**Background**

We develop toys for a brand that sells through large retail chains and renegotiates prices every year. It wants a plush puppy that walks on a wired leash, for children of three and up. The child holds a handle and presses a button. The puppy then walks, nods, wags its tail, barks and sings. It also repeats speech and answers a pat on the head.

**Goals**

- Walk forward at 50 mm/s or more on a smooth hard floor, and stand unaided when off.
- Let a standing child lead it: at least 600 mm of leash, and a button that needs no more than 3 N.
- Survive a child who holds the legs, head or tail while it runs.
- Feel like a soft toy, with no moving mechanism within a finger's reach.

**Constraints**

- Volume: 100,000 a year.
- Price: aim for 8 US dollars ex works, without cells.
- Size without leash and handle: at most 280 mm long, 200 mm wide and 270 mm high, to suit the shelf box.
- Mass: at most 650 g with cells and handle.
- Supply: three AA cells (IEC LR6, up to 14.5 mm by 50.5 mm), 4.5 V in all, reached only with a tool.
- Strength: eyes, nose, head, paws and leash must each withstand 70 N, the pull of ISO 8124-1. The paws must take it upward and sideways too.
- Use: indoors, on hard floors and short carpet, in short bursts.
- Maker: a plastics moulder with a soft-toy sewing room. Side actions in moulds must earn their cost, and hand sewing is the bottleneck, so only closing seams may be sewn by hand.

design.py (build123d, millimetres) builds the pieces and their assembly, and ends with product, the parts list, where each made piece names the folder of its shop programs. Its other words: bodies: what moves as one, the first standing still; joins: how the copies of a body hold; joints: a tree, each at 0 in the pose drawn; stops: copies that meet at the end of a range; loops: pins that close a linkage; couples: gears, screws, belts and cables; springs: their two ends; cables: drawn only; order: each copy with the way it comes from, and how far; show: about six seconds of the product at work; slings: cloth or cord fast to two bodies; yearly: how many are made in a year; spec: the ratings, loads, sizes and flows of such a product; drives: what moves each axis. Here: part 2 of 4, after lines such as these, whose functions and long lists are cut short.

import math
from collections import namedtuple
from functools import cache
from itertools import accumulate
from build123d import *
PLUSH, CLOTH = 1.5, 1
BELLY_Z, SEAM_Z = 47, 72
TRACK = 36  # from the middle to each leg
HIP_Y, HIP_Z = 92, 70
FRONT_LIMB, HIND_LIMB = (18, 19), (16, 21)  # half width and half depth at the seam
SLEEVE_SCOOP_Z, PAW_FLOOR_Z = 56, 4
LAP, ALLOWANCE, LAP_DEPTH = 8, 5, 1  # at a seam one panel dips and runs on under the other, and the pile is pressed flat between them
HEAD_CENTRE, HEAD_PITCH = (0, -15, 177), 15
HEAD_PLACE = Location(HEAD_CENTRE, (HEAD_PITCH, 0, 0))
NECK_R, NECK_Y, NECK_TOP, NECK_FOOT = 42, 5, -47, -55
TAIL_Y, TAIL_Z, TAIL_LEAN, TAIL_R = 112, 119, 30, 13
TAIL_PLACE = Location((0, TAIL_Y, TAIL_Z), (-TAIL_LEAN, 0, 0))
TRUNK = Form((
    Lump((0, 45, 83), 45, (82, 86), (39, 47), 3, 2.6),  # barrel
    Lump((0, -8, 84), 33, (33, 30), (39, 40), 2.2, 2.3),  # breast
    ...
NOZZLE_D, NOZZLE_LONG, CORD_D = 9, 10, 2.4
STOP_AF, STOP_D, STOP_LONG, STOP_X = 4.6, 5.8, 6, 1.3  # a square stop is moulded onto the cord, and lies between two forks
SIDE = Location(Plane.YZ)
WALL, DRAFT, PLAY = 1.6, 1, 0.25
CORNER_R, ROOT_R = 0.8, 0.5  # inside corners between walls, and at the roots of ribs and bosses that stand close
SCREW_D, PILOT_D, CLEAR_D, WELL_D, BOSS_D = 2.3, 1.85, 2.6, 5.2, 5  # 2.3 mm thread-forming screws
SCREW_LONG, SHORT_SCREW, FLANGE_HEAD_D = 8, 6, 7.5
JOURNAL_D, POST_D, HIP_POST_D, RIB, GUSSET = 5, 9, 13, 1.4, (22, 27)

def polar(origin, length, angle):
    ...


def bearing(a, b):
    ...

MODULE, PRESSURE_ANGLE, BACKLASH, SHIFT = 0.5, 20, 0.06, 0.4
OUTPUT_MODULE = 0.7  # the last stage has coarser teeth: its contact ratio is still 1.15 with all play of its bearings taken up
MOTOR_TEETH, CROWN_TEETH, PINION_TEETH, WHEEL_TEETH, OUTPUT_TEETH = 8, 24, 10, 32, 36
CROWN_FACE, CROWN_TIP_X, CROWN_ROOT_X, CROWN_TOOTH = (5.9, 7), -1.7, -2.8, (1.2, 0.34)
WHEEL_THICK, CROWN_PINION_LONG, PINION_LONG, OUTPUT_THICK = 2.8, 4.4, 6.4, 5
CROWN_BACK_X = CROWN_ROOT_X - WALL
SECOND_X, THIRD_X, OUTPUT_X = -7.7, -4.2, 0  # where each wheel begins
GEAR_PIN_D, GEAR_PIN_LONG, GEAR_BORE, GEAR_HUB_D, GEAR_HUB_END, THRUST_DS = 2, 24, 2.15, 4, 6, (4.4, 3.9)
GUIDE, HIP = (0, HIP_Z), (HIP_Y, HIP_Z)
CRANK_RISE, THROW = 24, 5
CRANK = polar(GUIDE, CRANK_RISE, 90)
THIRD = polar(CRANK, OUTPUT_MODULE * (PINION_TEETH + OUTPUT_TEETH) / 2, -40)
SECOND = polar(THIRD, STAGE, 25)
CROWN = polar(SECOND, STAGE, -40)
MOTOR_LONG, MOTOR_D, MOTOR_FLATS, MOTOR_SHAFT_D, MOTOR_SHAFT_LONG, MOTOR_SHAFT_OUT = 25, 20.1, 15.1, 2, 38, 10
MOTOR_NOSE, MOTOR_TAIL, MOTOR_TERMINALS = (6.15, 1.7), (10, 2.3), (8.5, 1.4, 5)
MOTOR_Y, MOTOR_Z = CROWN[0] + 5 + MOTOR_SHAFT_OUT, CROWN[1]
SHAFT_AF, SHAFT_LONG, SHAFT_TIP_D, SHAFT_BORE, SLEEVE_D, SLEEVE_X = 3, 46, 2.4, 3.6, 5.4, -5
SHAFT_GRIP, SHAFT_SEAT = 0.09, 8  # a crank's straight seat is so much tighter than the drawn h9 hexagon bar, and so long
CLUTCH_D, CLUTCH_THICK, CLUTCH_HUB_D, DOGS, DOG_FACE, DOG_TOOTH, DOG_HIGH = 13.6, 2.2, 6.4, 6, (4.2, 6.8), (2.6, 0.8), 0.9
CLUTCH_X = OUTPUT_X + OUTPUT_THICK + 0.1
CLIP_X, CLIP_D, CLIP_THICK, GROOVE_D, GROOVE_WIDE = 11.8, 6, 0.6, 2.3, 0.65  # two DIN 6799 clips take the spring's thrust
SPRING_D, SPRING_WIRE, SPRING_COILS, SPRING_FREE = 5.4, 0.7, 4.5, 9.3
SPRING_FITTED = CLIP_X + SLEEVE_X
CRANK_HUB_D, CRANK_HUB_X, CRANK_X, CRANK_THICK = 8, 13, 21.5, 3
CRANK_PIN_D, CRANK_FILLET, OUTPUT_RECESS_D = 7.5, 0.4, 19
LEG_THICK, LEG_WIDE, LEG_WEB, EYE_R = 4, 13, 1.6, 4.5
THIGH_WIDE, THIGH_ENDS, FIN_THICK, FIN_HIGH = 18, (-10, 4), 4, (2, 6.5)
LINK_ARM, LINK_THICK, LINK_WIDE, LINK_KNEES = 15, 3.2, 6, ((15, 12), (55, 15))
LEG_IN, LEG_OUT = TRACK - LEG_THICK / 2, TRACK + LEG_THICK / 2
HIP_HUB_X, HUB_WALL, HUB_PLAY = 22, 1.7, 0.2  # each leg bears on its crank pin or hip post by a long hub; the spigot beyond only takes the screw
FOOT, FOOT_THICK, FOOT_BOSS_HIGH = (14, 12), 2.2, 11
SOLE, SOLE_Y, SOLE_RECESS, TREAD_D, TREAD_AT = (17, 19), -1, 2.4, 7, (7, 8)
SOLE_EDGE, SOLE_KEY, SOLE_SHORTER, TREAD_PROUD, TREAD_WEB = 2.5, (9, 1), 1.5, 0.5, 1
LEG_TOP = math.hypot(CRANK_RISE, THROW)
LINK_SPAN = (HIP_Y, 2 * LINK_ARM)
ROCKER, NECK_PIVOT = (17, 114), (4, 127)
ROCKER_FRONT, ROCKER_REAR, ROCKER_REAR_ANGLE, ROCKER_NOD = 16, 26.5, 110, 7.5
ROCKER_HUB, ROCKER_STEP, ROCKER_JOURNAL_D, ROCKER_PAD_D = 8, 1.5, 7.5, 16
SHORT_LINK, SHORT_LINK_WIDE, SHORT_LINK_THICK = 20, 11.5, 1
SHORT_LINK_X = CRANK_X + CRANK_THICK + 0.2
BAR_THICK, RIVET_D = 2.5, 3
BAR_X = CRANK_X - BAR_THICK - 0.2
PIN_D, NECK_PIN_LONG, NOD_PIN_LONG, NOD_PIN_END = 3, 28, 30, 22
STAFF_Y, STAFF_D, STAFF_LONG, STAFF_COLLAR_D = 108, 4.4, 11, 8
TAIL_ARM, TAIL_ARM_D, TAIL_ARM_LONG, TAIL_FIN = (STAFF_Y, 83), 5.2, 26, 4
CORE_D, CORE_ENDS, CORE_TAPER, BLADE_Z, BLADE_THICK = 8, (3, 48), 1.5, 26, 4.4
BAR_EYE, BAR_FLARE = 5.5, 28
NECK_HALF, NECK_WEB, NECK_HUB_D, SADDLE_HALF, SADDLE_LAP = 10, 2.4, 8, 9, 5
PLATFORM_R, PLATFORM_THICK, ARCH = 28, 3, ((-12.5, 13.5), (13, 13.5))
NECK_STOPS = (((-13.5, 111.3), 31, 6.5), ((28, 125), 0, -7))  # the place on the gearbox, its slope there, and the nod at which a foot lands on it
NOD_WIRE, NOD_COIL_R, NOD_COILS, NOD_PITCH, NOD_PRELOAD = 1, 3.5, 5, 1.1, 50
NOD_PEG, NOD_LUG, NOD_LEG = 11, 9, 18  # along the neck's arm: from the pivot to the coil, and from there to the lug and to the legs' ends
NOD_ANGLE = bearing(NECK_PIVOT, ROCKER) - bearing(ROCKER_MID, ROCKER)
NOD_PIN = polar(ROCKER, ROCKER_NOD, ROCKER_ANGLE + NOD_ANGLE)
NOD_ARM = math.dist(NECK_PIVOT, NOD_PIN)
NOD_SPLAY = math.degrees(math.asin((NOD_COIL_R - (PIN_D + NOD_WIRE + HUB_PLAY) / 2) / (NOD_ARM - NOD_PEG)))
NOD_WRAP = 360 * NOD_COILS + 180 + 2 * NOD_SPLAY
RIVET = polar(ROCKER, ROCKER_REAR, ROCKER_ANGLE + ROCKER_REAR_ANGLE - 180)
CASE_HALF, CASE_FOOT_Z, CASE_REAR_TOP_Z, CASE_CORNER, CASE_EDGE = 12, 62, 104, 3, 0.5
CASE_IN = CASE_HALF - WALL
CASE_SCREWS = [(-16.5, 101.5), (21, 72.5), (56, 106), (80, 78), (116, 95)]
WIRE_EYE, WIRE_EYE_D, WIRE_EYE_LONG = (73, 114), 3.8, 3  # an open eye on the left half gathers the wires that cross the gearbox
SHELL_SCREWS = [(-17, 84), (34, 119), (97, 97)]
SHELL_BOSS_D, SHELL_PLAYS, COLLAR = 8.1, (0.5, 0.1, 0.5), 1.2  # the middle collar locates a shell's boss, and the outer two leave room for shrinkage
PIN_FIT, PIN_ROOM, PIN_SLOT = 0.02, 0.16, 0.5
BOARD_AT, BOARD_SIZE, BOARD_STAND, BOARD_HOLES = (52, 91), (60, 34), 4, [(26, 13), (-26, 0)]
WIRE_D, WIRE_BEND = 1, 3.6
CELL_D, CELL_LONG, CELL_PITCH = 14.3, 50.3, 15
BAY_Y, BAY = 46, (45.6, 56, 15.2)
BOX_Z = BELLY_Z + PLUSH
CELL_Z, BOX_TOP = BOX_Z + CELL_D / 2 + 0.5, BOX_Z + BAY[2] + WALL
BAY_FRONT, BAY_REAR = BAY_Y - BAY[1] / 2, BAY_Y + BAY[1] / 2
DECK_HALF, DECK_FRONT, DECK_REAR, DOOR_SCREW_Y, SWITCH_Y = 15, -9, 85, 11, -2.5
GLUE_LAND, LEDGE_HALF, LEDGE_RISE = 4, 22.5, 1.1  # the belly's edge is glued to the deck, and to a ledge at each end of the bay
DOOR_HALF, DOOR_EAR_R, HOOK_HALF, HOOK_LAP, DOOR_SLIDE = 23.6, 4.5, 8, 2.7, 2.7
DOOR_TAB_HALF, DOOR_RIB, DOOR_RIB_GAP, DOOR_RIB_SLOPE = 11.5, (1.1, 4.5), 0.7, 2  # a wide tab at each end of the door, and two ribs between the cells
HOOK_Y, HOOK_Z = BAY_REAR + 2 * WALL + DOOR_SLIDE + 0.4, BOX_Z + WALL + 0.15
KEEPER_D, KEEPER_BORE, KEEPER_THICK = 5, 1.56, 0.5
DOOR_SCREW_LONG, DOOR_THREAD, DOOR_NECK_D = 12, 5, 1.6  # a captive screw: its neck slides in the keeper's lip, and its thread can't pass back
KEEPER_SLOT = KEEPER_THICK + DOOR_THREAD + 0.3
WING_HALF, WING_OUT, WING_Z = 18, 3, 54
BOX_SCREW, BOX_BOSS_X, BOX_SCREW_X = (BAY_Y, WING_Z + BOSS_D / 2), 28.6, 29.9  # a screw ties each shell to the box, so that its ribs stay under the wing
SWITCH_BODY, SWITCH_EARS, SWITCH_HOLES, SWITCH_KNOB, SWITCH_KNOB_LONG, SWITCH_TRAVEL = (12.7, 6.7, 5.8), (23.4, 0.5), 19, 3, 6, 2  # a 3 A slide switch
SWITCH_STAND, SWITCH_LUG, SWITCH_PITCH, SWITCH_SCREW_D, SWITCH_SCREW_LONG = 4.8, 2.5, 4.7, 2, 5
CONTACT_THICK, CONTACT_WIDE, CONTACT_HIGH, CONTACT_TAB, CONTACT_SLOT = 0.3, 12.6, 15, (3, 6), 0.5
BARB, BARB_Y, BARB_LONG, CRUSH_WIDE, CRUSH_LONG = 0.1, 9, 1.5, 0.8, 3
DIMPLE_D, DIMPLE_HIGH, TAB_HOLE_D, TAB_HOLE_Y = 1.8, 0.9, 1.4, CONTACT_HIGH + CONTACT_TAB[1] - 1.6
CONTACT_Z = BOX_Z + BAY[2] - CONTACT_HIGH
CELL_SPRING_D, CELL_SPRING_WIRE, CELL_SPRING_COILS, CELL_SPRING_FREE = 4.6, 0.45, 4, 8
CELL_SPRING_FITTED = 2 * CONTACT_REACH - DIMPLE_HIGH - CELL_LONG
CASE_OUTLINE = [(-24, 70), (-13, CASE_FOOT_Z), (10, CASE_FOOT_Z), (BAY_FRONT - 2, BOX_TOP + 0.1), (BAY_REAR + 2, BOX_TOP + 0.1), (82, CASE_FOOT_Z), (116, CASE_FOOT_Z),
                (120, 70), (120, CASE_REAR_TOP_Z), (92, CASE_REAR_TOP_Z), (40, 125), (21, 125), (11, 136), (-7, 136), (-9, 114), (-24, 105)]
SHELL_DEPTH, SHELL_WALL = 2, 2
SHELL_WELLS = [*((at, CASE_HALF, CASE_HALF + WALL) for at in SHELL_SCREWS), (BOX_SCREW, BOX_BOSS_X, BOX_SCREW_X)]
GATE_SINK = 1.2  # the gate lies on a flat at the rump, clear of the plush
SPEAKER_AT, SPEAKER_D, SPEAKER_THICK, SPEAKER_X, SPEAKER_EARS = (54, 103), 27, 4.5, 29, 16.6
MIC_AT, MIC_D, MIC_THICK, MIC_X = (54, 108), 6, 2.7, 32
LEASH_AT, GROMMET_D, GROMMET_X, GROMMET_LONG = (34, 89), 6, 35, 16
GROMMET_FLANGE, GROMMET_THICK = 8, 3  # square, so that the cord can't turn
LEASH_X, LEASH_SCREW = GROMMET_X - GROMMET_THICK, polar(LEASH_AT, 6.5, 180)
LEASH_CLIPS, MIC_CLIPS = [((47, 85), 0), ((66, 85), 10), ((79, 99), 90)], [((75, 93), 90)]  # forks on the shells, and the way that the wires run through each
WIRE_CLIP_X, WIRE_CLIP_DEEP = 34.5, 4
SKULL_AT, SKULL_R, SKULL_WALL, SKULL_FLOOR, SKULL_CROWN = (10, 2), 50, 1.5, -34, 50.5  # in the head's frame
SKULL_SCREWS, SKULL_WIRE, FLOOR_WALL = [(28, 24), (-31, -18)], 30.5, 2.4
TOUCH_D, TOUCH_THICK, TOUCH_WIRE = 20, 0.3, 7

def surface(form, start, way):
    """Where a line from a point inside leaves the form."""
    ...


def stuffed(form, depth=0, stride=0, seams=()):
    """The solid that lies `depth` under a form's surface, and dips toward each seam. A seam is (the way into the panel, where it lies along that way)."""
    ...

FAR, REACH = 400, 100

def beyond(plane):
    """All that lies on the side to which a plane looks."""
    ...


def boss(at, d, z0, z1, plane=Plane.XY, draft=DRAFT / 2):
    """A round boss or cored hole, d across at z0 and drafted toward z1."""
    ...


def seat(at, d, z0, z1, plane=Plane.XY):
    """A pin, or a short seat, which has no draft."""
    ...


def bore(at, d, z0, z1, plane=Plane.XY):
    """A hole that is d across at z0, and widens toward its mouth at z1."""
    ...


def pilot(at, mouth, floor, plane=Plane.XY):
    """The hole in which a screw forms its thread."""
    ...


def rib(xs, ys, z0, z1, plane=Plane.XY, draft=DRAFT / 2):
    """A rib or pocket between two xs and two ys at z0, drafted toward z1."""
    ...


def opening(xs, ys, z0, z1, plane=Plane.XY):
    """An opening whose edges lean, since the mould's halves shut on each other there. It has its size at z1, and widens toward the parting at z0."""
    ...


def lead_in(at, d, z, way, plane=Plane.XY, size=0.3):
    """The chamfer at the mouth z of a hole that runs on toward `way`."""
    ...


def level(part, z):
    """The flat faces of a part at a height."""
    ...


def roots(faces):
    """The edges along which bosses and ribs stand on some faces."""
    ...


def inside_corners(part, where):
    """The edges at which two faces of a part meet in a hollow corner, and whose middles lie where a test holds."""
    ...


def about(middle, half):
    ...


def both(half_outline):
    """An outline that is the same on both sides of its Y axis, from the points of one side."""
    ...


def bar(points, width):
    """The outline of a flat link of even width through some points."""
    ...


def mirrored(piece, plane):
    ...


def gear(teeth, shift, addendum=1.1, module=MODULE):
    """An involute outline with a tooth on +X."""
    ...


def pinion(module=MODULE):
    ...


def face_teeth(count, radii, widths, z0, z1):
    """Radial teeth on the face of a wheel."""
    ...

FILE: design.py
def make_crown_gear():
    with BuildPart() as wheel:
        add([seat((0, 0), 2 * CROWN_FACE[1] + 0.2, CROWN_BACK_X, CROWN_ROOT_X), boss((0, 0), GEAR_HUB_D, CROWN_ROOT_X, GEAR_HUB_END)])
        add(face_teeth(CROWN_TEETH, CROWN_FACE, CROWN_TOOTH, CROWN_ROOT_X, CROWN_TIP_X))
        extrude(Pos(0, 0, CROWN_BACK_X) * pinion(), CROWN_PINION_LONG, (0, 0, -1))
        add(seat((0, 0), GEAR_BORE, -CASE_HALF, CASE_HALF), mode=Mode.SUBTRACT)
    return wheel.part


def make_step_gear(pinion_module):
    with BuildPart() as wheel:
        extrude(gear(WHEEL_TEETH, -SHIFT), WHEEL_THICK, (0, 0, 1))
        extrude(Pos(0, 0, WHEEL_THICK) * pinion(pinion_module), PINION_LONG, (0, 0, 1))
        add([bore((0, 0), GEAR_BORE - 0.03, (WHEEL_THICK + PINION_LONG) / 2, end) for end in (0, WHEEL_THICK + PINION_LONG)], mode=Mode.SUBTRACT)
    return wheel.part


def make_output_gear():
    """It turns and slides on the crankshaft, and drives it through the dogs on its face. The spring presses on its sleeve."""
    with BuildPart() as wheel:
        extrude(gear(OUTPUT_TEETH, -SHIFT, module=OUTPUT_MODULE), OUTPUT_THICK, (0, 0, 1))
        add(boss((0, 0), SLEEVE_D, 0, SLEEVE_X - OUTPUT_X))
        add(boss((0, 0), OUTPUT_RECESS_D, 0, OUTPUT_THICK - 2.4) - seat((0, 0), SLEEVE_D, 0, OUTPUT_THICK), mode=Mode.SUBTRACT)
        add(face_teeth(DOGS, DOG_FACE, DOG_TOOTH, OUTPUT_THICK, OUTPUT_THICK + DOG_HIGH))
        add(boss((0, 0), SHAFT_BORE, OUTPUT_THICK, SLEEVE_X - OUTPUT_X, draft=-DRAFT / 2), mode=Mode.SUBTRACT)
    return wheel.part


def make_clutch_ring():
    gap, long = CLUTCH_X - OUTPUT_X - OUTPUT_THICK, CLIP_X - CLUTCH_X
    with BuildPart() as ring:
        add([seat((0, 0), CLUTCH_D, 0, CLUTCH_THICK), boss((0, 0), CLUTCH_HUB_D, CLUTCH_THICK, long)])
        add(face_teeth(DOGS, (DOG_FACE[0] - 0.2, CLUTCH_D), DOG_TOOTH, -gap, DOG_HIGH - gap), mode=Mode.SUBTRACT)
        with BuildSketch():
            RegularPolygon(SHAFT_AF / 2 + 0.05, 6, major_radius=False)
        extrude(amount=long, mode=Mode.SUBTRACT)
    return ring.part


def make_clutch_spring():
    return make_ring(SPRING_D, SPRING_D - 2 * SPRING_WIRE, SPRING_FITTED)


def make_crankshaft():
    with BuildPart() as shaft:
        with BuildSketch():
            RegularPolygon(SHAFT_AF / 2, 6, major_radius=False)
        extrude(amount=SHAFT_LONG / 2, both=True)
        with BuildSketch(Plane.XZ):
            for way in (1, -1):
                end, groove = way * SHAFT_LONG / 2, way * (CLIP_X + CLIP_THICK - GROOVE_WIDE / 2)
                Polygon((SHAFT_TIP_D / 2, end), (SHAFT_TIP_D / 2 + 1, end), (SHAFT_TIP_D / 2 + 1, end - way), align=None)
                with Locations((GROOVE_D / 2 + 0.5, groove)):
                    Rectangle(1, GROOVE_WIDE)
        revolve(axis=Axis.Z, mode=Mode.SUBTRACT)
    return shaft.part


def make_crank():
    """The hexagon turns it, and its straight seat holds it on the shaft when the leg is pushed sideways."""
    face, end, mouth = CRANK_X + CRANK_THICK, LEG_OUT + PLAY, SHAFT_LONG / 2 - SHAFT_SEAT
    with BuildPart() as crank:
        with BuildSketch(Plane.XY.offset(CRANK_X)):
            with Locations((THROW / 2, 0)):
                SlotCenterToCenter(THROW, CRANK_HUB_D + 2)
        extrude(amount=CRANK_THICK)
        add([boss((0, 0), CRANK_HUB_D + 0.1, CRANK_X, CRANK_HUB_X), boss((THROW, 0), CRANK_PIN_D, face, LEG_IN - PLAY), boss((THROW, 0), JOURNAL_D, LEG_IN - PLAY, end)])
        fillet([edge for edge in crank.edges().filter_by(GeomType.CIRCLE) if math.isclose(2 * edge.radius, CRANK_PIN_D)], CRANK_FILLET)
        chamfer(crank.edges().group_by(Axis.Z)[0] + crank.edges().group_by(Axis.Z)[-1], 0.3)
        with BuildSketch(Plane.XY.offset(mouth)) as hexagon:
            RegularPolygon((SHAFT_AF - SHAFT_GRIP) / 2, 6, major_radius=False)
        extrude(hexagon.sketch, SHAFT_SEAT, mode=Mode.SUBTRACT)
        extrude(hexagon.sketch, mouth - CRANK_HUB_X, (0, 0, -1), taper=-3 * DRAFT, mode=Mode.SUBTRACT)
        add([lead_in((0, 0), SHAFT_AF + 0.4, CRANK_HUB_X, 1), pilot((THROW, 0), end, end - SCREW_LONG - 1),
             boss((THROW, 0), PILOT_D, CRANK_X, end - SCREW_LONG - 2)], mode=Mode.SUBTRACT)
    return crank.part


# ================================================================ legs and links
def leg(top, hind):
    """A left leg about its pivot or guide: a channel that is open outward, with its hub and the pin for the side link on its inner face."""
    half, ground = LEG_THICK / 2, PAW_FLOOR_Z - HIP_Z
    instep, pin = ground + PLUSH + FOOT_THICK, (0, LINK_ARM if hind else -LINK_ARM)
    pin_end = -half - LINK_THICK - 2 * PLAY
    pivot, hub_bore, mouth = ((0, 0), HIP_POST_D, HIP_HUB_X - TRACK) if hind else ((0, top), CRANK_PIN_D + HUB_PLAY, SHORT_LINK_X + SHORT_LINK_THICK + PLAY - TRACK)
    up = Plane((0, 0, 0), x_dir=(1, 0, 0), z_dir=(0, 1, 0))
    with BuildPart() as foot:
        add([rib(about(0, FOOT[0]), (ground + PLUSH, instep), 0, way * FOOT[1]) for way in (1, -1)])
        with BuildSketch(up.offset(ground)):
            Ellipse(*FOOT)
        extrude(amount=2 * FOOT_THICK, mode=Mode.INTERSECT)
    edge = [(LEG_WIDE / 2, instep - 1), *((THIGH_WIDE / 2, y) for y in THIGH_ENDS), (LEG_WIDE / 2, top)]
    with BuildPart() as fins:
        for less, draft, mode in ((0, DRAFT, Mode.ADD), (FIN_THICK, -DRAFT, Mode.SUBTRACT)):
            with BuildSketch(Plane.XY.offset(half)):
                Polygon(*both([(x - less, y) for x, y in edge]), align=None)
            extrude(amount=FIN_HIGH[1], taper=draft, mode=mode)
        with BuildSketch(Plane.YZ):
            Polygon((instep - 0.5, half), (top - 2, half), *((y, half + FIN_HIGH[1]) for y in THIGH_ENDS[::-1]), (instep - 0.5, half + FIN_HIGH[0]), align=None)
        extrude(amount=THIGH_WIDE, both=True, mode=Mode.INTERSECT)
    with BuildPart() as frame:
        with BuildSketch():
            Polygon(*both(edge), align=None)
            with Locations((0, top)):
                Circle(LEG_WIDE / 2)
        extrude(amount=half, both=True)
        add([foot.part, fins.part, *(rib(about(0, SOLE_KEY[1]), (ground, instep - 1), 0, way * SOLE_KEY[0]) for way in (1, -1))])
        add([seat((0, 0), BOSS_D, ground, ground + FOOT_BOSS_HIGH, up), seat(pin, JOURNAL_D, -half, pin_end), seat(pin, JOURNAL_D, half, half + 1)])
        add([rib(about(0, LEG_WIDE / 2 - FIN_THICK), (ground + FOOT_BOSS_HIGH + 2, -LINK_ARM - 6), way * half, way * LEG_WEB / 2) for way in (1, -1)], mode=Mode.SUBTRACT)
        add(boss(pivot, hub_bore + 2 * HUB_WALL, -half, mouth))
        add([boss(pivot, hub_bore, mouth, -half), lead_in(pivot, hub_bore, mouth, 1), seat(pivot, JOURNAL_D + 2 * PLAY, -half, half)], mode=Mode.SUBTRACT)
        if not hind:
            with BuildSketch():
                with Locations((0, top - CRANK_RISE)):
                    SlotCenterToCenter(2 * THROW + 0.6, JOURNAL_D + PLAY, 90)
            extrude(amount=half, both=True, mode=Mode.SUBTRACT)
        add([pilot(pin, pin_end, 0), pilot(pin, half + 1, 0), pilot((0, 0), ground, ground + SCREW_LONG, up)], mode=Mode.SUBTRACT)
    return frame.part


def make_left_front_leg():
    return leg(LEG_TOP, False)


def make_right_front_leg():
    return mirrored(make_left_front_leg(), Plane.XY)


def make_left_hind_leg():
    return leg(LINK_ARM, True)


def make_right_hind_leg():
    return mirrored(make_left_hind_leg(), Plane.XY)


def roller(radius):
    """What touches the floor is part of a roller about the leg's pivot."""
    with BuildPart() as drum:
        with Locations((0, 0, HIP_Z)):
            Cylinder(radius, 2 * SOLE[0] + 1, rotation=(0, 90, 0))
        fillet(drum.edges().filter_by(GeomType.CIRCLE), SOLE_EDGE)
    return drum.part


def tread_web(way, more=0):
    with BuildSketch(Plane.XY.offset(PAW_FLOOR_Z)) as outline:
        with Locations((0, way * TREAD_AT[1])):
            SlotCenterToCenter(2 * TREAD_AT[0], TREAD_D + 2 + more)
    return outline.sketch


def make_sole(hind):
    """A hard sole, which four lugs keep straight on the foot's key. The front ones are slick: rubber under them would trip the dog. Four rubber studs stand through each hind one."""
    with BuildPart() as sole:
        with BuildSketch():
            with Locations((0, SOLE_Y)):
                Ellipse(SOLE[0], SOLE[1] - SOLE_SHORTER * hind)
        extrude(amount=PAW_FLOOR_Z)
        add(roller(HIP_Z - TREAD_PROUD * hind), mode=Mode.INTERSECT)
        add([rib((x * 4, x * SOLE_KEY[0]), (y * (SOLE_KEY[1] + 0.15), y * (BOSS_D / 2 + 0.2)), PAW_FLOOR_Z, PAW_FLOOR_Z + PLUSH - 0.2) for x in (1, -1) for y in (1, -1)])
        add([boss((0, 0), WELL_D, 0, SOLE_RECESS), seat((0, 0), CLEAR_D, 0, PAW_FLOOR_Z)], mode=Mode.SUBTRACT)
        for at in [(x * TREAD_AT[0], y * TREAD_AT[1]) for x in (1, -1) for y in (1, -1)]:
            add(seat(at, TREAD_D, 0, PAW_FLOOR_Z) if hind else seat(at, TREAD_D, 0, PAW_FLOOR_Z - 2) - seat(at, TREAD_D - 2.4, 0, PAW_FLOOR_Z), mode=Mode.SUBTRACT)
        for way in (1, -1) if hind else ():
            extrude(tread_web(way, 0.2), TREAD_WEB, (0, 0, -1), mode=Mode.SUBTRACT)
    return sole.part


def make_tread():
    """Two studs on a web, which is trapped between the sole and the foot."""
    with BuildPart() as tread:
        extrude(tread_web(1), TREAD_WEB, (0, 0, -1))
        add([seat((x, TREAD_AT[1]), TREAD_D + 0.08, 0, PAW_FLOOR_Z) for x in about(0, TREAD_AT[0])])
        add(roller(HIP_Z), mode=Mode.INTERSECT)
    return tread.part


def link_outline(points, holes, width=LINK_WIDE):
    with BuildSketch() as outline:
        add(bar(points, width))
        for end, hole in zip((points[0], points[-1]), holes):
            with Locations(end):
                Circle(EYE_R)
                Circle(hole / 2, mode=Mode.SUBTRACT)
    return outline.sketch


def make_side_link():
    with BuildPart() as link:
        extrude(link_outline([(0, 0), *LINK_KNEES, LINK_SPAN], [JOURNAL_D + PLAY] * 2), LINK_THICK, (0, 0, 1))
    return link.part


def make_diagonal_bar():
    """Its far eye flares both ways, so that the tail's arm can swing in it."""
    eye = (math.dist(RIVET, TAIL_ARM), 0)
    with BuildPart() as link:
        extrude(link_outline([(0, 0), eye], [RIVET_D + PLAY, BAR_EYE]), BAR_THICK, (0, 0, 1))
        add([boss(eye, BAR_EYE, BAR_THICK / 2, face, draft=-BAR_FLARE) for face in (0, BAR_THICK)], mode=Mode.SUBTRACT)
    return link.part


def make_short_link():
    with BuildPart() as link:
        with BuildSketch():
            with Locations((SHORT_LINK / 2, 0)):
                SlotCenterToCenter(SHORT_LINK, SHORT_LINK_WIDE)
            Circle((CRANK_PIN_D + PLAY) / 2, mode=Mode.SUBTRACT)
            with Locations((SHORT_LINK, 0)):
                Circle((JOURNAL_D + PLAY) / 2, mode=Mode.SUBTRACT)
        extrude(amount=SHORT_LINK_THICK)
    return link.part


def make_rocker():
    """Its front arm takes the short link, its rear arm the diagonal bar, and its pin nods the neck. The pin is trapped between its blind hole and the gearbox's far wall."""
    front, rear, nod = (-ROCKER_FRONT, 0), polar((0, 0), ROCKER_REAR, ROCKER_REAR_ANGLE - 180), polar((0, 0), ROCKER_NOD, NOD_ANGLE)
    pin_end = SHORT_LINK_X + SHORT_LINK_THICK + PLAY - CRANK_X
    tip = pin_end - SCREW_LONG - 0.5
    with BuildPart() as rocker:
        with BuildSketch() as outline:
            add(bar([front, (0, 0), nod, rear], 2 * EYE_R))
            Circle(EYE_R + 1.5)
        extrude(amount=CRANK_THICK)
        add([boss((0, 0), ROCKER_JOURNAL_D + 2 * WALL, 0, -ROCKER_HUB), boss(nod, PIN_D + 2 * WALL, 0, -ROCKER_HUB),
             seat(front, JOURNAL_D, CRANK_THICK, pin_end), boss(front, JOURNAL_D, 0, tip)])
        add([seat((0, 0), JOURNAL_D + PLAY, -ROCKER_STEP, CRANK_THICK), bore((0, 0), ROCKER_JOURNAL_D + 0.15, -ROCKER_STEP, -ROCKER_HUB),
             *(pilot(front, mouth, CRANK_THICK / 2) for mouth in (tip, pin_end)), seat(rear, RIVET_D, 0, CRANK_THICK),
             seat(nod, PIN_D - 0.05, NOD_PIN_END - CRANK_X, -ROCKER_HUB), lead_in(nod, PIN_D - 0.05, -ROCKER_HUB, 1)], mode=Mode.SUBTRACT)
    return rocker.part


NECK_PLACE = SIDE * Location(NECK_PIVOT, (0, 0, HEAD_PITCH))


def make_neck():
    """A lever on the neck pin, with a peg and a lug for the nod spring below, and a platform and saddle for the head shells above.
    When a hand pushes the head, the spring gives until one of two feet lands on the gearbox, wherever the crank stands."""
    _, middle, floor = (Pos(0, SKULL_AT[0], SKULL_FLOOR).position - (HEAD_PLACE.inverse() * Pos(0, *NECK_PIVOT)).position)
    way, under, over = bearing(NECK_PIVOT, NOD_PIN) - HEAD_PITCH, floor - 0.05, floor + FLOOR_WALL + 0.15
    peg_d, lug_d = 2 * NOD_COIL_R - NOD_WIRE - 0.5, 2 * (NOD_COIL_R - NOD_LUG * math.sin(math.radians(NOD_SPLAY))) - NOD_WIRE
    arm, end_float = Plane(Rot(0, 0, way)), (CASE_IN - PLAY) / NECK_HALF
    feet = [Plane(Location(polar((0, 0), math.dist(NECK_PIVOT, at), bearing(NECK_PIVOT, at) - HEAD_PITCH - nod), (0, 0, slope - HEAD_PITCH - nod))) for at, slope, nod in NECK_STOPS]
    posts = [(tuple(foot.from_local_coords((0, NECK_WEB / 2)))[:2], (middle + hand * (PLATFORM_R - 5), under - 1)) for foot, hand in zip(feet, (-1, 1))]
    with BuildPart() as platform:
        add([rib(about(middle, PLATFORM_R + 1), (under - PLATFORM_THICK, under), 0, side * PLATFORM_R) for side in (1, -1)])
        add(seat((middle, 0), 2 * PLATFORM_R - 0.1, 0, -2 * floor, Plane.XZ), mode=Mode.INTERSECT)
    with BuildPart() as neck:
        with BuildSketch():
            add(bar([(0, under - NECK_HUB_D / 2 - 1), (0, 0), polar((0, 0), NOD_ARM - (PIN_D + NECK_HUB_D) / 2 - 1, way)], NECK_HUB_D))
            Polygon(*posts[0][::-1], *ARCH, *posts[1], align=None)
            with Locations((middle, floor)):
                Rectangle(2 * SADDLE_HALF, 2 * FLOOR_WALL + 1)
        extrude(amount=NECK_WEB / 2, both=True)
        add(platform.part)
        for along, d in ((NOD_PEG, peg_d), (NOD_PEG + NOD_LUG, lug_d + 0.07)):
            add(boss((along, 0), d, NECK_WEB / 2, NECK_HALF, arm))
            add(boss((along, 0), d - 2.6, NECK_HALF, NECK_WEB / 2, arm), mode=Mode.SUBTRACT)
        fillet([edge for edge in roots(level(neck.part, NECK_WEB / 2)) if edge.geom_type == GeomType.CIRCLE], CORNER_R)
        for side in (1, -1):
            end = side * NECK_HALF
            add([boss((0, 0), NECK_HUB_D + 0.4, 0, end * end_float), *(rib((x, x * (1 - 2 * NECK_WEB / NECK_HUB_D)), (0.5, under - 1), 0, end) for x in about(0, NECK_HUB_D / 2)),
                 rib(about(middle, SADDLE_HALF + SADDLE_LAP), (over, over + 2), 0, end),
                 *(rib((middle + hand * SADDLE_HALF, middle + hand * (SADDLE_HALF - 2)), (under - 1, over + 1), 0, end) for hand in (1, -1)),
                 *(rib(about(0, 2), (0, NECK_WEB), 0, side * CASE_HALF, foot) for foot in feet),
                 *(rib((0, math.dist(*post)), about(0, NECK_WEB / 2), 0, side * (CASE_HALF - 0.5), Plane(Location(post[0], (0, 0, bearing(*post))))) for post in posts)])
        # rounded: under the platform, along the posts, between the hub's ribs, and inside the saddle, on whose outside the head shells bear
        underside = under - PLATFORM_THICK
        fillet(inside_corners(neck.part, lambda p: abs(p.Y - underside) < 0.5 or (0 < p.Y < underside and not NECK_HUB_D / 4 < abs(p.X) < NECK_HUB_D)), CORNER_R)
        fillet(inside_corners(neck.part, lambda p: p.Y > under - 0.5 and abs(p.X - middle) < SADDLE_HALF - 1), CORNER_R)
        add([bore((0, 0), PIN_D + 0.15, 0, end) for end in (CASE_HALF, -CASE_HALF)], mode=Mode.SUBTRACT)
    return neck.part


def make_nod_spring():
    """A torsion spring whose two legs close on the neck's lug, and hold the rocker's pin between them."""
    with BuildPart() as spring:
        with BuildLine() as wire:
            coil = Helix(NOD_PITCH, NOD_PITCH * NOD_WRAP / 360, NOD_COIL_R)
            for end, way in ((coil @ 0, -1), (coil @ 1, 1)):
                Line(end, end + Vector(-end.Y, end.X) * way * NOD_LEG / NOD_COIL_R)
        with BuildSketch(Plane.XZ.offset(NOD_LEG)):
            with Locations((NOD_COIL_R, 0)):
                Circle(NOD_WIRE / 2)
        sweep(path=wire.line, is_frenet=True)
    return spring.part


def make_tail_staff():
    """It stands on its own Y axis, and leans back into the root of the tail. The diagonal bar's eye rides on its arm, between two fins and the flange of a screw."""
    bend, reach = 10, (TAIL_Y - STAFF_Y) / math.sin(math.radians(TAIL_LEAN))
    run, corner = bend * math.tan(math.radians(TAIL_LEAN / 2)), TAIL_Z - reach * math.cos(math.radians(TAIL_LEAN))
    lean_from, tip = polar((0, corner), run, 90 - TAIL_LEAN), polar((0, corner), reach + STAFF_LONG, 90 - TAIL_LEAN)
    up, arm = Plane((0, 0, 0), x_dir=(1, 0, 0), z_dir=(0, 1, 0)), (0, TAIL_ARM[1])
    with BuildPart() as staff:
        with BuildLine() as path:
            Line((0, CASE_FOOT_Z - 1), (0, corner - run))
            RadiusArc((0, corner - run), lean_from, bend)
            Line(lean_from, tip)
        with BuildSketch(up.offset(CASE_FOOT_Z - 1)):
            Circle(STAFF_D / 2)
        sweep(path=path.line)
        add([seat((0, 0), STAFF_COLLAR_D, z, z + way * WALL, up) for z, way in ((CASE_FOOT_Z + WALL + PLAY, 1), (CASE_REAR_TOP_Z - WALL - PLAY, -1))])
        add([boss(arm, TAIL_ARM_D, 0, TAIL_ARM_LONG), rib(about(0, WALL / 2), about(TAIL_ARM[1], TAIL_FIN), 0, BAR_X - 2 * PLAY)])
        add(pilot(arm, TAIL_ARM_LONG, TAIL_ARM_LONG - SCREW_LONG - 1), mode=Mode.SUBTRACT)
    return staff.part


def make_tail_core():
    """A soft rod that is pushed onto the staff, with a flat blade in the tail's filling. It bends right over before the staff is strained."""
    with BuildPart() as core:
        add(boss((0, 0), CORE_D, *CORE_ENDS, draft=CORE_TAPER))
        fillet(core.edges().group_by(Axis.Z)[-1], 2.5)
        add([rib(about(0, CORE_D), (way * BLADE_THICK / 2, way * CORE_D), BLADE_Z, CORE_ENDS[1], draft=-CORE_TAPER) for way in (1, -1)], mode=Mode.SUBTRACT)
        add([seat((0, 0), STAFF_D - 0.2, CORE_ENDS[0], STAFF_LONG), lead_in((0, 0), STAFF_D - 0.2, CORE_ENDS[0], 1)], mode=Mode.SUBTRACT)
    return core.part


# ================================================================ gearbox
def case_outline(less=0):
    with BuildSketch() as outline:
        Polygon(*CASE_OUTLINE, align=None)
        fillet(outline.vertices(), CASE_CORNER)
        if less:
            offset(amount=-less)
    return outline.sketch


def case_room(less, fittings=()):
    """The hollow of a gearbox half, inside a wall of that thickness and between the ribs and bosses on its floor, whose roots are rounded."""
    with BuildPart() as room:
        add(Solid.extrude_taper(case_outline(less).face(), (0, 0, CASE_HALF - less), DRAFT / 2))
        if fittings:
            add(fittings, mode=Mode.SUBTRACT)
        fillet(room.edges().group_by(Axis.Z)[-1], CASE_EDGE)
    return room.part


def case_posts(left):
    """The posts for the legs and the rocker: where, how thick, and how far out their shoulder and their end stand."""
    legs = [(at, d, LEG_IN - PLAY, LEG_OUT + PLAY) for at, d in ((GUIDE, POST_D), (HIP, HIP_POST_D))]
    return legs + [(ROCKER, ROCKER_JOURNAL_D, CRANK_X - ROCKER_STEP - PLAY, CRANK_X + CRANK_THICK + PLAY)] * left


def post_ribs():
    """Ribs inside that lead the legs' loads from their posts to the rim."""
    guide, hip = (POST_D - RIB) / 2, (HIP_POST_D - RIB) / 2
    spans = [((-REACH, CASE_SCREWS[1][0]), about(HIP_Z + guide, RIB / 2)), *((about(y, RIB / 2), (0, HIP_Z + guide)) for y in about(GUIDE[0], guide)),
             (about(HIP_Y, 11), about(HIP_Z + hip, RIB / 2)), *((about(y, RIB / 2), (0, 2 * REACH)) for y in about(HIP_Y, hip))]
    return [rib(ys, zs, CASE_IN + 0.3, 1) for ys, zs in spans]


def guide_gusset():
    """It stays the guide's post fore and aft."""
    long, out = GUSSET
    foot = Plane((GUIDE[0] - long / 2, HIP_Z + WALL / 2, CASE_HALF), (1, 0, 0), (0, -1, 0))
    return Solid.make_wedge(long, out - CASE_HALF, WALL, (long - POST_D) / 2 + 0.5, 0.15, (long + POST_D) / 2 - 0.5, WALL - 0.15, foot)


def case_windows(left):
    """Openings in the side wall, and the notch in the rim through which the neck rises."""
    neck = opening((NECK_PIVOT[0] - 8.6, NECK_PIVOT[0] + 4.6), (NECK_PIVOT[1] + 5, NECK_PIVOT[1] + 12), 0, CASE_IN)
    if left:
        nod = Plane(Location(polar(ROCKER, ROCKER_NOD, bearing(NECK_PIVOT, ROCKER)), (0, 0, bearing(NECK_PIVOT, ROCKER))))
        return [neck, rib(about(0, 2.4), about(0, 5), CASE_IN - 0.5, CASE_HALF + 2, nod), rib((STAFF_Y - 8.8, STAFF_Y + 6.5), about(TAIL_ARM[1], TAIL_FIN + 0.5), CASE_IN - 0.5, CASE_HALF + 0.5)]
    return [neck, rib((MOTOR_Y + MOTOR_LONG - 7, MOTOR_Y + MOTOR_LONG - 0.2), about(MOTOR_Z, 5.5), CASE_IN - 0.5, CASE_HALF + 0.5)]


def pin_socket(at, d, floor, mouth):
    """The left half's blind hole for a pin that is pressed into the right half."""
    if at != NECK_PIVOT:
        return bore(at, d + (PIN_FIT if at == THIRD else PIN_ROOM), floor, mouth)
    with BuildPart() as slot:
        with BuildSketch(Plane.XY.offset(floor)):
            with Locations(at):
                SlotCenterToCenter(PIN_SLOT, d + PIN_FIT, bearing(THIRD, at))
        extrude(amount=mouth - floor, taper=-DRAFT / 2)
    return slot.part

def case_half(left):
    """A gearbox half, open toward -Z. The left one has the screws' bosses, and the right one their wells and the board's posts."""
    wall = CASE_IN + 0.3
    hub_ends = ((CROWN, GEAR_HUB_END, CROWN_PINION_LONG - CROWN_BACK_X), (SECOND, SECOND_X + WHEEL_THICK + PINION_LONG, -SECOND_X), (THIRD, THIRD_X + WHEEL_THICK + PINION_LONG, -THIRD_X))
    thrust = [(at, ends[not left] + 0.15) for at, *ends in hub_ends]
    pins = [(at, GEAR_PIN_D, z, GEAR_PIN_LONG / 2) for at, z in thrust] + [(NECK_PIVOT, PIN_D, CASE_IN, NECK_PIN_LONG / 2)]
    board_posts = [] if left else [(BOARD_AT[0] - x, BOARD_AT[1] + y) for x, y in BOARD_HOLES]
    along = Plane((0, MOTOR_Z, 0), x_dir=(0, 1, 0), z_dir=(1, 0, 0))
    up = Plane((STAFF_Y, 0, 0), x_dir=(1, 0, 0), z_dir=(0, 1, 0))
    # inside: ribs, thrust bosses, the motor's cradle, screw bosses
    inside = post_ribs() + [boss(at, THRUST_DS[at == THIRD and not left], wall, z) for at, z in thrust]
    inside += [rib(ys, about(MOTOR_Z, MOTOR_D / 2 + 1), wall, 0) for ys in ((MOTOR_Y - WALL, MOTOR_Y), (MOTOR_Y + MOTOR_LONG, MOTOR_Y + MOTOR_LONG + WALL))]
    inside += [rib(about(MOTOR_Y + y, 0.6), about(MOTOR_Z, 6), wall, MOTOR_FLATS / 2) for y in (5, 15)]
    inside += [boss(at, BOSS_D + 0.2 if left else WELL_D + 2.6, wall, 0) for at in CASE_SCREWS]
    inside += [boss(at, BOSS_D, wall, CASE_HALF - SCREW_LONG) for at in SHELL_SCREWS] + [boss(at, BOSS_D, wall, CASE_IN - 1) for at in board_posts]
    with BuildPart() as case:
        add(case_room(0))
        add(case_room(WALL, inside), mode=Mode.SUBTRACT)
        # outside: crank bearing, posts, sockets of the pins, collars for the body shells
        add([boss(CRANK, CRANK_HUB_D + 4, wall, CRANK_X - PLAY)] + [boss(at, d + 3, wall, end + WALL) for at, d, _, end in pins]
            + [boss(at, BOSS_D + 0.4, wall, CASE_HALF + BOARD_STAND) for at in board_posts] + [boss(at, d, wall, shoulder) for at, d, shoulder, _ in case_posts(left)])
        add([guide_gusset()] + [boss(ROCKER, ROCKER_PAD_D, wall, CRANK_X - ROCKER_HUB - PLAY)] * left)
        fillet(roots(level(case.part, CASE_HALF)), ROOT_R)
        add([boss(at, SHELL_BOSS_D + play + 2 * COLLAR, CASE_HALF, CASE_HALF + COLLAR) - seat(at, SHELL_BOSS_D + play, CASE_HALF, CASE_HALF + 2) for at, play in zip(SHELL_SCREWS, SHELL_PLAYS)])
        if left:
            add(seat(WIRE_EYE, WIRE_EYE_D + 3, 0, WIRE_EYE_LONG) - seat(WIRE_EYE, WIRE_EYE_D, 0, WIRE_EYE_LONG)
                - rib(about(WIRE_EYE[0], WIRE_D / 2), (WIRE_EYE[1], WIRE_EYE[1] + WIRE_EYE_D), 0, WIRE_EYE_LONG, draft=0))
        for at, d, shoulder, end in case_posts(left):
            add([boss(at, JOURNAL_D + 0.05, shoulder, end - 0.3), boss(at, JOURNAL_D - 0.1, end - 0.3, end, draft=45)])
            add([pilot(at, end, end - SCREW_LONG - 1), boss(at, d - 3.6, CASE_IN, end - SCREW_LONG - 2.2)], mode=Mode.SUBTRACT)
        add(boss(HIP, HIP_POST_D - 3.8, CASE_IN, LEG_IN - PLAY - WALL) - boss(HIP, BOSS_D, LEG_IN, CASE_IN), mode=Mode.SUBTRACT)
        # bores and holes
        add([bore(CRANK, CRANK_HUB_D + 0.1, CASE_IN, CRANK_X), lead_in(CRANK, CRANK_HUB_D + 0.3, CRANK_X - PLAY, -1)]
            + [pin_socket(at, d, end + 0.2, z) if left else seat(at, d - 0.03, z, end) for at, d, z, end in pins]
            + [pilot(at, CASE_HALF, CASE_HALF - SCREW_LONG + 1) for at in SHELL_SCREWS]
            + [pilot(at, CASE_HALF + BOARD_STAND, CASE_IN) for at in board_posts], mode=Mode.SUBTRACT)
        for at in CASE_SCREWS:
            add([pilot(at, 0, CASE_IN)] if left else [boss(at, WELL_D + 0.2, CASE_HALF, WALL), seat(at, CLEAR_D, 0, WALL)], mode=Mode.SUBTRACT)
        add([seat((0, 0), MOTOR_NOSE[0], MOTOR_Y - 2, MOTOR_Y + 1, along), seat((0, 0), MOTOR_TAIL[0], MOTOR_Y + MOTOR_LONG - 1, MOTOR_Y + MOTOR_LONG + 2, along),
             seat((0, 0), STAFF_D + PLAY, CASE_FOOT_Z - 1, CASE_REAR_TOP_Z + 1, up), *case_windows(left)], mode=Mode.SUBTRACT)
    return case.part


def make_left_gearbox():
    return case_half(True)


def make_right_gearbox():
    return mirrored(case_half(False), Plane.XY)


# ================================================================ battery box
def hook_window():
    return rib(about(0, HOOK_HALF + 0.3), (BAY_REAR + WALL + 0.1, HOOK_Y + 0.3), BOX_Z, BOX_Z + WALL)


def keeper_slot(wall):
    """The room in which the keeper and the loosened screw's thread go along as the door slides, or the wall round it."""
    with BuildPart() as room:
        with BuildSketch(Plane.XY.offset(BOX_Z)):
            with Locations((0, DOOR_SCREW_Y - DOOR_SLIDE / 2)):
                SlotCenterToCenter(DOOR_SLIDE, KEEPER_D + 0.4 + 2 * wall, 90)
        extrude(amount=KEEPER_SLOT + wall, taper=DRAFT / 2)
    return room.part


# The contacts lie on the drafted end walls of the bay.
CONTACT_PLACES = [Pos(way * x, BAY_Y - way * BAY[1] / 2, BOX_Z) * Rot(90 - way * DRAFT / 2, 180 * (way > 0), 0) * Pos(0, CONTACT_Z - BOX_Z, 0)
                  for x in (-CELL_PITCH / 2, CELL_PITCH) for way in (1, -1)]


def make_battery_box():
    deck, roof = BOX_Z + WALL, BOX_Z + BAY[2]
    switch_screws = [(x, SWITCH_Y) for x in about(0, SWITCH_HOLES / 2)]
    with BuildPart() as box:
        with BuildSketch(Plane.XY.offset(BOX_Z)):
            with Locations((0, BAY_Y)):
                RectangleRounded(BAY[0] + 2 * WALL, BAY[1] + 2 * WALL, 2)
        extrude(amount=BOX_TOP - BOX_Z, taper=DRAFT / 2)
        with BuildSketch(Plane.XY.offset(BOX_Z)):
            with Locations((0, (DECK_FRONT + DECK_REAR) / 2)):
                RectangleRounded(2 * DECK_HALF, DECK_REAR - DECK_FRONT, 3)
        extrude(amount=WALL)
        with BuildSketch(Plane.XZ.offset(-BAY_Y)):
            ledge = both([(DECK_HALF - 1, BOX_Z), (LEDGE_HALF, BOX_Z + LEDGE_RISE)])
            Polygon(*ledge, *((x, z + WALL) for x, z in ledge[::-1]), align=None)
        extrude(amount=BAY[1] / 2 + WALL + GLUE_LAND, both=True)
        fillet(inside_corners(box.part, lambda p: p.Z > deck - 0.1 and abs(p.Y - BAY_FRONT + WALL) < 0.1 and abs(p.X) < LEDGE_HALF - 0.01), ROOT_R)  # the root of the front deck
        # wings and screw bosses for the body shells, the bosses for the door's screw and for the switch
        add([rib(about(0, BAY[0] / 2 + WALL + WING_OUT), about(BAY_Y, WING_HALF), WING_Z, WING_Z + WALL), rib(about(0, BAY[0] / 2 + WALL + 0.06), about(BAY_Y, WING_HALF), WING_Z, BOX_Z),
             rib(about(0, BOX_BOSS_X), about(BAY_Y, BOSS_D / 2), WING_Z, WING_Z + BOSS_D), keeper_slot(WALL - 0.2), boss((0, DOOR_SCREW_Y), BOSS_D, deck, BELLY_Z + DOOR_SCREW_LONG + 2),
             *(boss(at, BOSS_D - 0.4, deck, BOX_Z + SWITCH_STAND) for at in switch_screws)])
        fillet(roots(level(box.part, deck)), ROOT_R)
        add(rib(about(0, BAY[0] / 2), about(BAY_Y, BAY[1] / 2), BOX_Z, roof), mode=Mode.SUBTRACT)
        # ribs between the cells, and the blocks in whose slots the contacts stand, each pinched by two crush ribs
        add([rib(about(side * CELL_PITCH / 2, 0.6), about(BAY_Y, 18), roof, roof - 3) for side in (1, -1)])
        fillet(roots(level(box.part, roof)), ROOT_R)
        fillet(inside_corners(box.part, lambda p: p.Z > WING_Z + 1 and abs(p.X) > CELL_PITCH and abs(p.Y - BAY_Y) < WING_HALF), CORNER_R)  # along the roof, over the wings and round their bosses
        for way in (1, -1):
            end = BAY_Y - way * (BAY[1] / 2 - BAY[2] * math.tan(math.radians(DRAFT / 2)))
            plates = [(-way * CELL_PITCH / 2, (CELL_PITCH + CONTACT_WIDE) / 2), (way * CELL_PITCH, CONTACT_WIDE / 2)]
            add([rib(about(way * x, 2.4), (end - way * 0.5, end + way * 1.7), roof, CONTACT_Z + 4) for x in (-1.5 * CELL_PITCH + 0.8, CELL_PITCH / 2, 1.5 * CELL_PITCH - 0.8)])
            add([rib(about(x, half), (end, end + way * CONTACT_SLOT), roof, BOX_Z, draft=-DRAFT / 2) for x, half in plates]
                + [rib(about(way * CELL_PITCH, CONTACT_TAB[0] / 2 + 0.3), (end, end + way * 1.2), roof, BOX_TOP, draft=0)], mode=Mode.SUBTRACT)
            add([rib((edge + hand * 0.2, edge - hand * CRUSH_WIDE), (end + way * (CONTACT_THICK - 0.04), end + way * 2 * CONTACT_SLOT), roof, roof - CRUSH_LONG)
                 for x, half in plates for hand, edge in zip((-1, 1), about(x, half))])
        add([hook_window(), keeper_slot(0), pilot((0, DOOR_SCREW_Y), BOX_Z + KEEPER_SLOT, BELLY_Z + DOOR_SCREW_LONG + 0.8), *(seat(at, 0.8 * SWITCH_SCREW_D, BOX_Z, BOX_Z + SWITCH_STAND) for at in switch_screws),
             rib(about(0, (SWITCH_KNOB + SWITCH_TRAVEL) / 2 + 0.5), about(SWITCH_Y, SWITCH_KNOB / 2 + 0.4), BOX_Z, deck, draft=0)], mode=Mode.SUBTRACT)
        add([pilot(BOX_SCREW, side * BOX_BOSS_X, side * (BOX_SCREW_X - SHORT_SCREW - 0.3), Plane.YZ) for side in (1, -1)], mode=Mode.SUBTRACT)
    return box.part


def make_battery_door():
    """It slides back until its hook lies over the box's rear deck, and one screw keeps it there. Its ribs keep it from bowing, which would draw the hook out."""
    face, (rib_thick, rib_high) = BOX_Z - PLUSH, DOOR_RIB
    with BuildPart() as door:
        with BuildSketch(Plane.XY.offset(face)):
            with Locations((0, BAY_Y + 1)):
                RectangleRounded(2 * DOOR_HALF, BAY[1] + 2 * WALL - 1.2, 3)
            with Locations((0, BAY_FRONT)):
                SlotCenterToCenter(2 * (BAY_FRONT - DOOR_SCREW_Y), 2 * DOOR_EAR_R, 90)
            with Locations((0, (DOOR_SCREW_Y + HOOK_Y) / 2)):
                RectangleRounded(2 * DOOR_TAB_HALF, HOOK_Y - DOOR_SCREW_Y, 2)
        extrude(amount=PLUSH)
        add([rib(about(x, rib_thick / 2), (BAY_FRONT + DOOR_SLIDE + DOOR_RIB_GAP, BAY_REAR - DOOR_RIB_GAP), BOX_Z, BOX_Z + rib_high) for x in about(0, CELL_PITCH / 2)])
        chamfer(door.edges().group_by(Axis.Z)[-1].filter_by(Axis.X), DOOR_RIB_SLOPE)
        fillet(roots(level(door.part, BOX_Z)), ROOT_R)
        add([rib(about(0, HOOK_HALF), (HOOK_Y - WALL, HOOK_Y), BOX_Z, HOOK_Z + WALL, draft=0), rib(about(0, HOOK_HALF), (HOOK_Y, HOOK_Y + HOOK_LAP), HOOK_Z, HOOK_Z + WALL, draft=0)])
        add([rib(about(0, 6), about(BAY_REAR - 5 - 2.5 * k, 0.6), face, face + 0.4) for k in range(3)], mode=Mode.SUBTRACT)
        with Locations(Plane((0, DOOR_SCREW_Y, face), z_dir=(0, 0, -1))):
            CounterSinkHole(CLEAR_D / 2, SCREW_D, PLUSH, 90)
    return door.part


def contact_outline(places, tab):
    """Half of a contact's plate. The barb on its edge bites into the end of its slot."""
    half, (tab_wide, tab_high) = (max(places) - min(places) + CONTACT_WIDE) / 2, CONTACT_TAB
    edge = [(half, 0), (half, BARB_Y), (half + BARB, BARB_Y), (half, BARB_Y + BARB_LONG), (half, CONTACT_HIGH)]
    return edge + [(tab_wide / 2, CONTACT_HIGH), (tab_wide / 2, CONTACT_HIGH + tab_high)] * tab


def contact(places, tab):
    """A plate with a dimple for each cell, on which the cell's pip bears or round which its spring sits."""
    t, at = CONTACT_THICK, [(x, CELL_Z - CONTACT_Z) for x in places]
    with BuildPart() as strip:
        with BuildSketch():
            Polygon(*both(contact_outline(places, tab)), align=None)
            if tab:
                with Locations((0, TAB_HOLE_Y)):
                    Circle(TAB_HOLE_D / 2, mode=Mode.SUBTRACT)
        extrude(amount=t)
        for z, mode in ((t, Mode.ADD), (0, Mode.SUBTRACT)):
            add([boss(middle, DIMPLE_D + 2 * DIMPLE_HIGH, z, z + DIMPLE_HIGH, draft=45) for middle in at], mode=mode)
    return strip.part


def make_cell_spring():
    return make_ring(CELL_SPRING_D, CELL_SPRING_D - 2 * CELL_SPRING_WIRE, CELL_SPRING_FITTED)


def make_bridge_contact():
    return contact(about(0, CELL_PITCH / 2), False)


def make_end_contact():
    return contact([0], True)


# ================================================================ body shells and head shells
def shell_openings():
    """Where the left shell is cut away: at the neck, the tail, the legs and the battery box."""
    legs = [opening(about(y, deep + 0.5), (0, SEAM_Z), -1, 70, Plane.YZ) for y, (_, deep) in ((0, FRONT_LIMB), (HIP_Y, HIND_LIMB))]
    neck = opening(about(NECK_Y, 80), (NECK_FOOT - ALLOWANCE + 1, 0), -1, 70, Plane(HEAD_PLACE * SIDE))
    tail = opening(about(0, TAIL_R - 3), (-TAIL_R, TAIL_R), -1, TAIL_R - 3, Plane(TAIL_PLACE * SIDE))
    return [*legs, neck, tail, rib((0, HIP_Y), (0, WING_Z + 5), -1, BAY[0] / 2 + WALL + 0.1, Plane.YZ)]


def shell_gate():
    """The middle of the rump's flat, on the seam of the shells."""
    return surface(TRUNK, TRUNK.lumps[0].at, (0, 1, 0)) - Vector(0, SHELL_DEPTH + GATE_SINK, 0)


def rump_flat(wall=0):
    """What the flat takes off the rump, or the wall behind it."""
    gate = shell_gate()
    return rib((gate.Y - wall, gate.Y + 2 * SHELL_WALL), about(gate.Z, REACH / 4), 0, REACH / 3, Plane.YZ, -DRAFT)


def body_shell(left):
    """A half of the trunk under the plush, open toward -X. The left one has the speaker and the leash, and the right one the microphone.
    Their wires lie in forks on the wall, outside the links' plane, each under a dab of hot glue."""
    far, on = 60, Plane.YZ
    ears = [polar(SPEAKER_AT, SPEAKER_EARS, angle) for angle in (0, 180)]
    inside = [boss(at, SHELL_BOSS_D, foot, far, on, -DRAFT / 2) for at, foot, _ in SHELL_WELLS]
    inside += [rib(about(BAY_Y + y, 0.8), (BELLY_Z, WING_Z - 0.05), BAY[0] / 2 + WALL + 0.1, far, on, -DRAFT / 2) for y in (-12, 0, 12)]
    inside += [rib(about(BAY_Y + way * (WING_HALF + 0.9), 0.8), (BELLY_Z, WING_Z + WALL), BAY[0] / 2 + WALL + 0.1, far, on, -DRAFT / 2) for way in (1, -1)]
    holes = [hole for at, foot, floor in SHELL_WELLS for hole in (boss(at, WELL_D, floor, far, on, -DRAFT / 2), seat(at, CLEAR_D, foot, floor, on))]
    for at, way in LEASH_CLIPS if left else MIC_CLIPS:
        fork = Plane(SIDE * Location(at, way))
        inside += [rib(about(0, 1), about(0, WIRE_D / 2 + 1.3), WIRE_CLIP_X, far, fork, -DRAFT / 2)]
        holes += [rib(about(0, 2), about(0, WIRE_D / 2 + 0.04), WIRE_CLIP_X, WIRE_CLIP_X + WIRE_CLIP_DEEP, fork)]
    if left:
        lip = SPEAKER_X - 2
        inside += [boss(SPEAKER_AT, SPEAKER_D + 2.8, lip, far, on, -DRAFT) - boss(SPEAKER_AT, SPEAKER_D - 2, lip, far, on, DRAFT),
                   *(boss(at, BOSS_D, lip, far, on, -DRAFT / 2) for at in ears),
                   rib(*(about(middle, GROMMET_FLANGE / 2 + 1.4) for middle in LEASH_AT), LEASH_X, far, on, -DRAFT / 2), boss(LEASH_SCREW, BOSS_D, LEASH_X, far, on, -DRAFT / 2)]
        holes += [boss(SPEAKER_AT, SPEAKER_D + 0.2, SPEAKER_X, lip, on, -DRAFT), boss(LEASH_AT, GROMMET_D - 0.04, GROMMET_X, far, on), *(pilot(at, lip, lip + SCREW_LONG + 3, on) for at in ears),
                  rib(*(about(middle, GROMMET_FLANGE / 2 + 0.08) for middle in LEASH_AT), LEASH_X, GROMMET_X, on), pilot(LEASH_SCREW, LEASH_X, LEASH_X + SCREW_LONG + 0.8, on),
                  *(seat(at, 3, SPEAKER_X, far, on) for at in [SPEAKER_AT] + [polar(SPEAKER_AT, 6, 60 * k) for k in range(6)])]
    else:
        inside += [boss(MIC_AT, MIC_D + 2.6, MIC_X - MIC_THICK, far, on, -DRAFT / 2)]
        holes += [seat(MIC_AT, MIC_D + 0.1, 0, MIC_X, on), seat(MIC_AT, MIC_D - 2, MIC_X, far, on)]
    with BuildPart() as fittings:
        add([*inside, rump_flat(SHELL_WALL)])
        add(stuffed(TRUNK, SHELL_DEPTH + SHELL_WALL / 2), mode=Mode.INTERSECT)
    with BuildPart() as shell:
        add(stuffed(TRUNK, SHELL_DEPTH))
        add(stuffed(TRUNK, SHELL_DEPTH + SHELL_WALL), mode=Mode.SUBTRACT)
        add(beyond(on), mode=Mode.INTERSECT)
        add(shell_openings(), mode=Mode.SUBTRACT)
        add(fittings.part)
        in_ring = inside_corners(shell.part, lambda p: math.dist((p.Y, p.Z), SPEAKER_AT) < SPEAKER_D / 2) if left else []
        fillet(roots(shell.faces().filter_by(GeomType.BSPLINE)) + in_ring, ROOT_R)
        add([*holes, rump_flat()], mode=Mode.SUBTRACT)
    return shell.part


def make_left_shell():
    return body_shell(True)


def make_right_shell():
    return mirrored(body_shell(False), Plane.YZ)


def skull(less):
    """A half ball, flat at the crown and at the floor, whose faces are drafted along Z."""
    with BuildPart() as ball:
        Sphere(SKULL_R - less, rotation=(0, 0, 90))
        add(rib(about(0, 2 * SKULL_R), (SKULL_FLOOR - SKULL_AT[1] + less * FLOOR_WALL / SKULL_WALL, SKULL_CROWN - SKULL_AT[1] - less), 0, SKULL_R + 1), mode=Mode.INTERSECT)
    return ball.part


def skull_openings():
    floor, crown = SKULL_FLOOR - SKULL_AT[1], SKULL_CROWN - SKULL_AT[1]
    up = Plane((0, 0, 0), x_dir=(1, 0, 0), z_dir=(0, 1, 0))
    return [opening(about(0, SADDLE_HALF), about(floor, 3.5), 0, NECK_HALF + 0.1),
            *(seat((way * off, 0), 3, z - 3.5, z + 3.5, up) for way in (1, -1) for off, z in ((SKULL_WIRE, floor), (TOUCH_WIRE, crown)))]


def make_head_shell():
    """Both halves are alike: each has two wells, and two bosses for the other's screws."""
    with BuildPart() as shell:
        add([boss((way * y, z), WELL_D + 2.8, 0, SKULL_R, draft=-DRAFT / 2) for y, z in SKULL_SCREWS for way in (1, -1)])
        add(skull(SKULL_WALL / 2), mode=Mode.INTERSECT)
        add(skull(0) - skull(SKULL_WALL))
        fillet(roots(shell.faces().filter_by(GeomType.SPHERE)) + inside_corners(shell.part, lambda p: p.Y < SKULL_FLOOR - SKULL_AT[1] + 2 * FLOOR_WALL), CORNER_R)
        for y, z in SKULL_SCREWS:
            add([boss((y, z), WELL_D, WALL, SKULL_R, draft=-DRAFT / 2), seat((y, z), CLEAR_D, 0, WALL),
                 boss((-y, z), WELL_D, SCREW_LONG + 1, SKULL_R, draft=-DRAFT / 2), pilot((-y, z), 0, SCREW_LONG - 0.5)], mode=Mode.SUBTRACT)
        add(skull_openings(), mode=Mode.SUBTRACT)
    return shell.part


def make_touch_plate():
    with BuildPart() as plate:
        add(seat((0, 0), TOUCH_D, 0, TOUCH_THICK))
        with Locations((0, TOUCH_WIRE)):
            Hole(WIRE_D / 2 + 0.1)
    return plate.part


def make_grommet():
    """The leash's strain relief, moulded onto the cord. Its square flange lies in a pocket of the shell, under the flange of a screw."""
    with BuildPart() as grommet:
        with BuildSketch():
            Rectangle(GROMMET_FLANGE, GROMMET_FLANGE, 45)
        extrude(amount=-GROMMET_THICK)
        add([seat((0, 0), GROMMET_D, 0, GROMMET_LONG - 5), boss((0, 0), GROMMET_D, GROMMET_LONG - 5, GROMMET_LONG, draft=8)])
        Hole(CORD_D / 2)
    return grommet.part


def make_cord_stop():
    """It is moulded onto the cord's other end, and passes through the shell's hole."""
    with BuildPart() as stop:
        with BuildSketch():
            Rectangle(STOP_AF, STOP_AF, 45)
            Circle(STOP_D / 2, mode=Mode.INTERSECT)
            Circle(CORD_D / 2, mode=Mode.SUBTRACT)
        extrude(amount=STOP_LONG)
    return stop.part
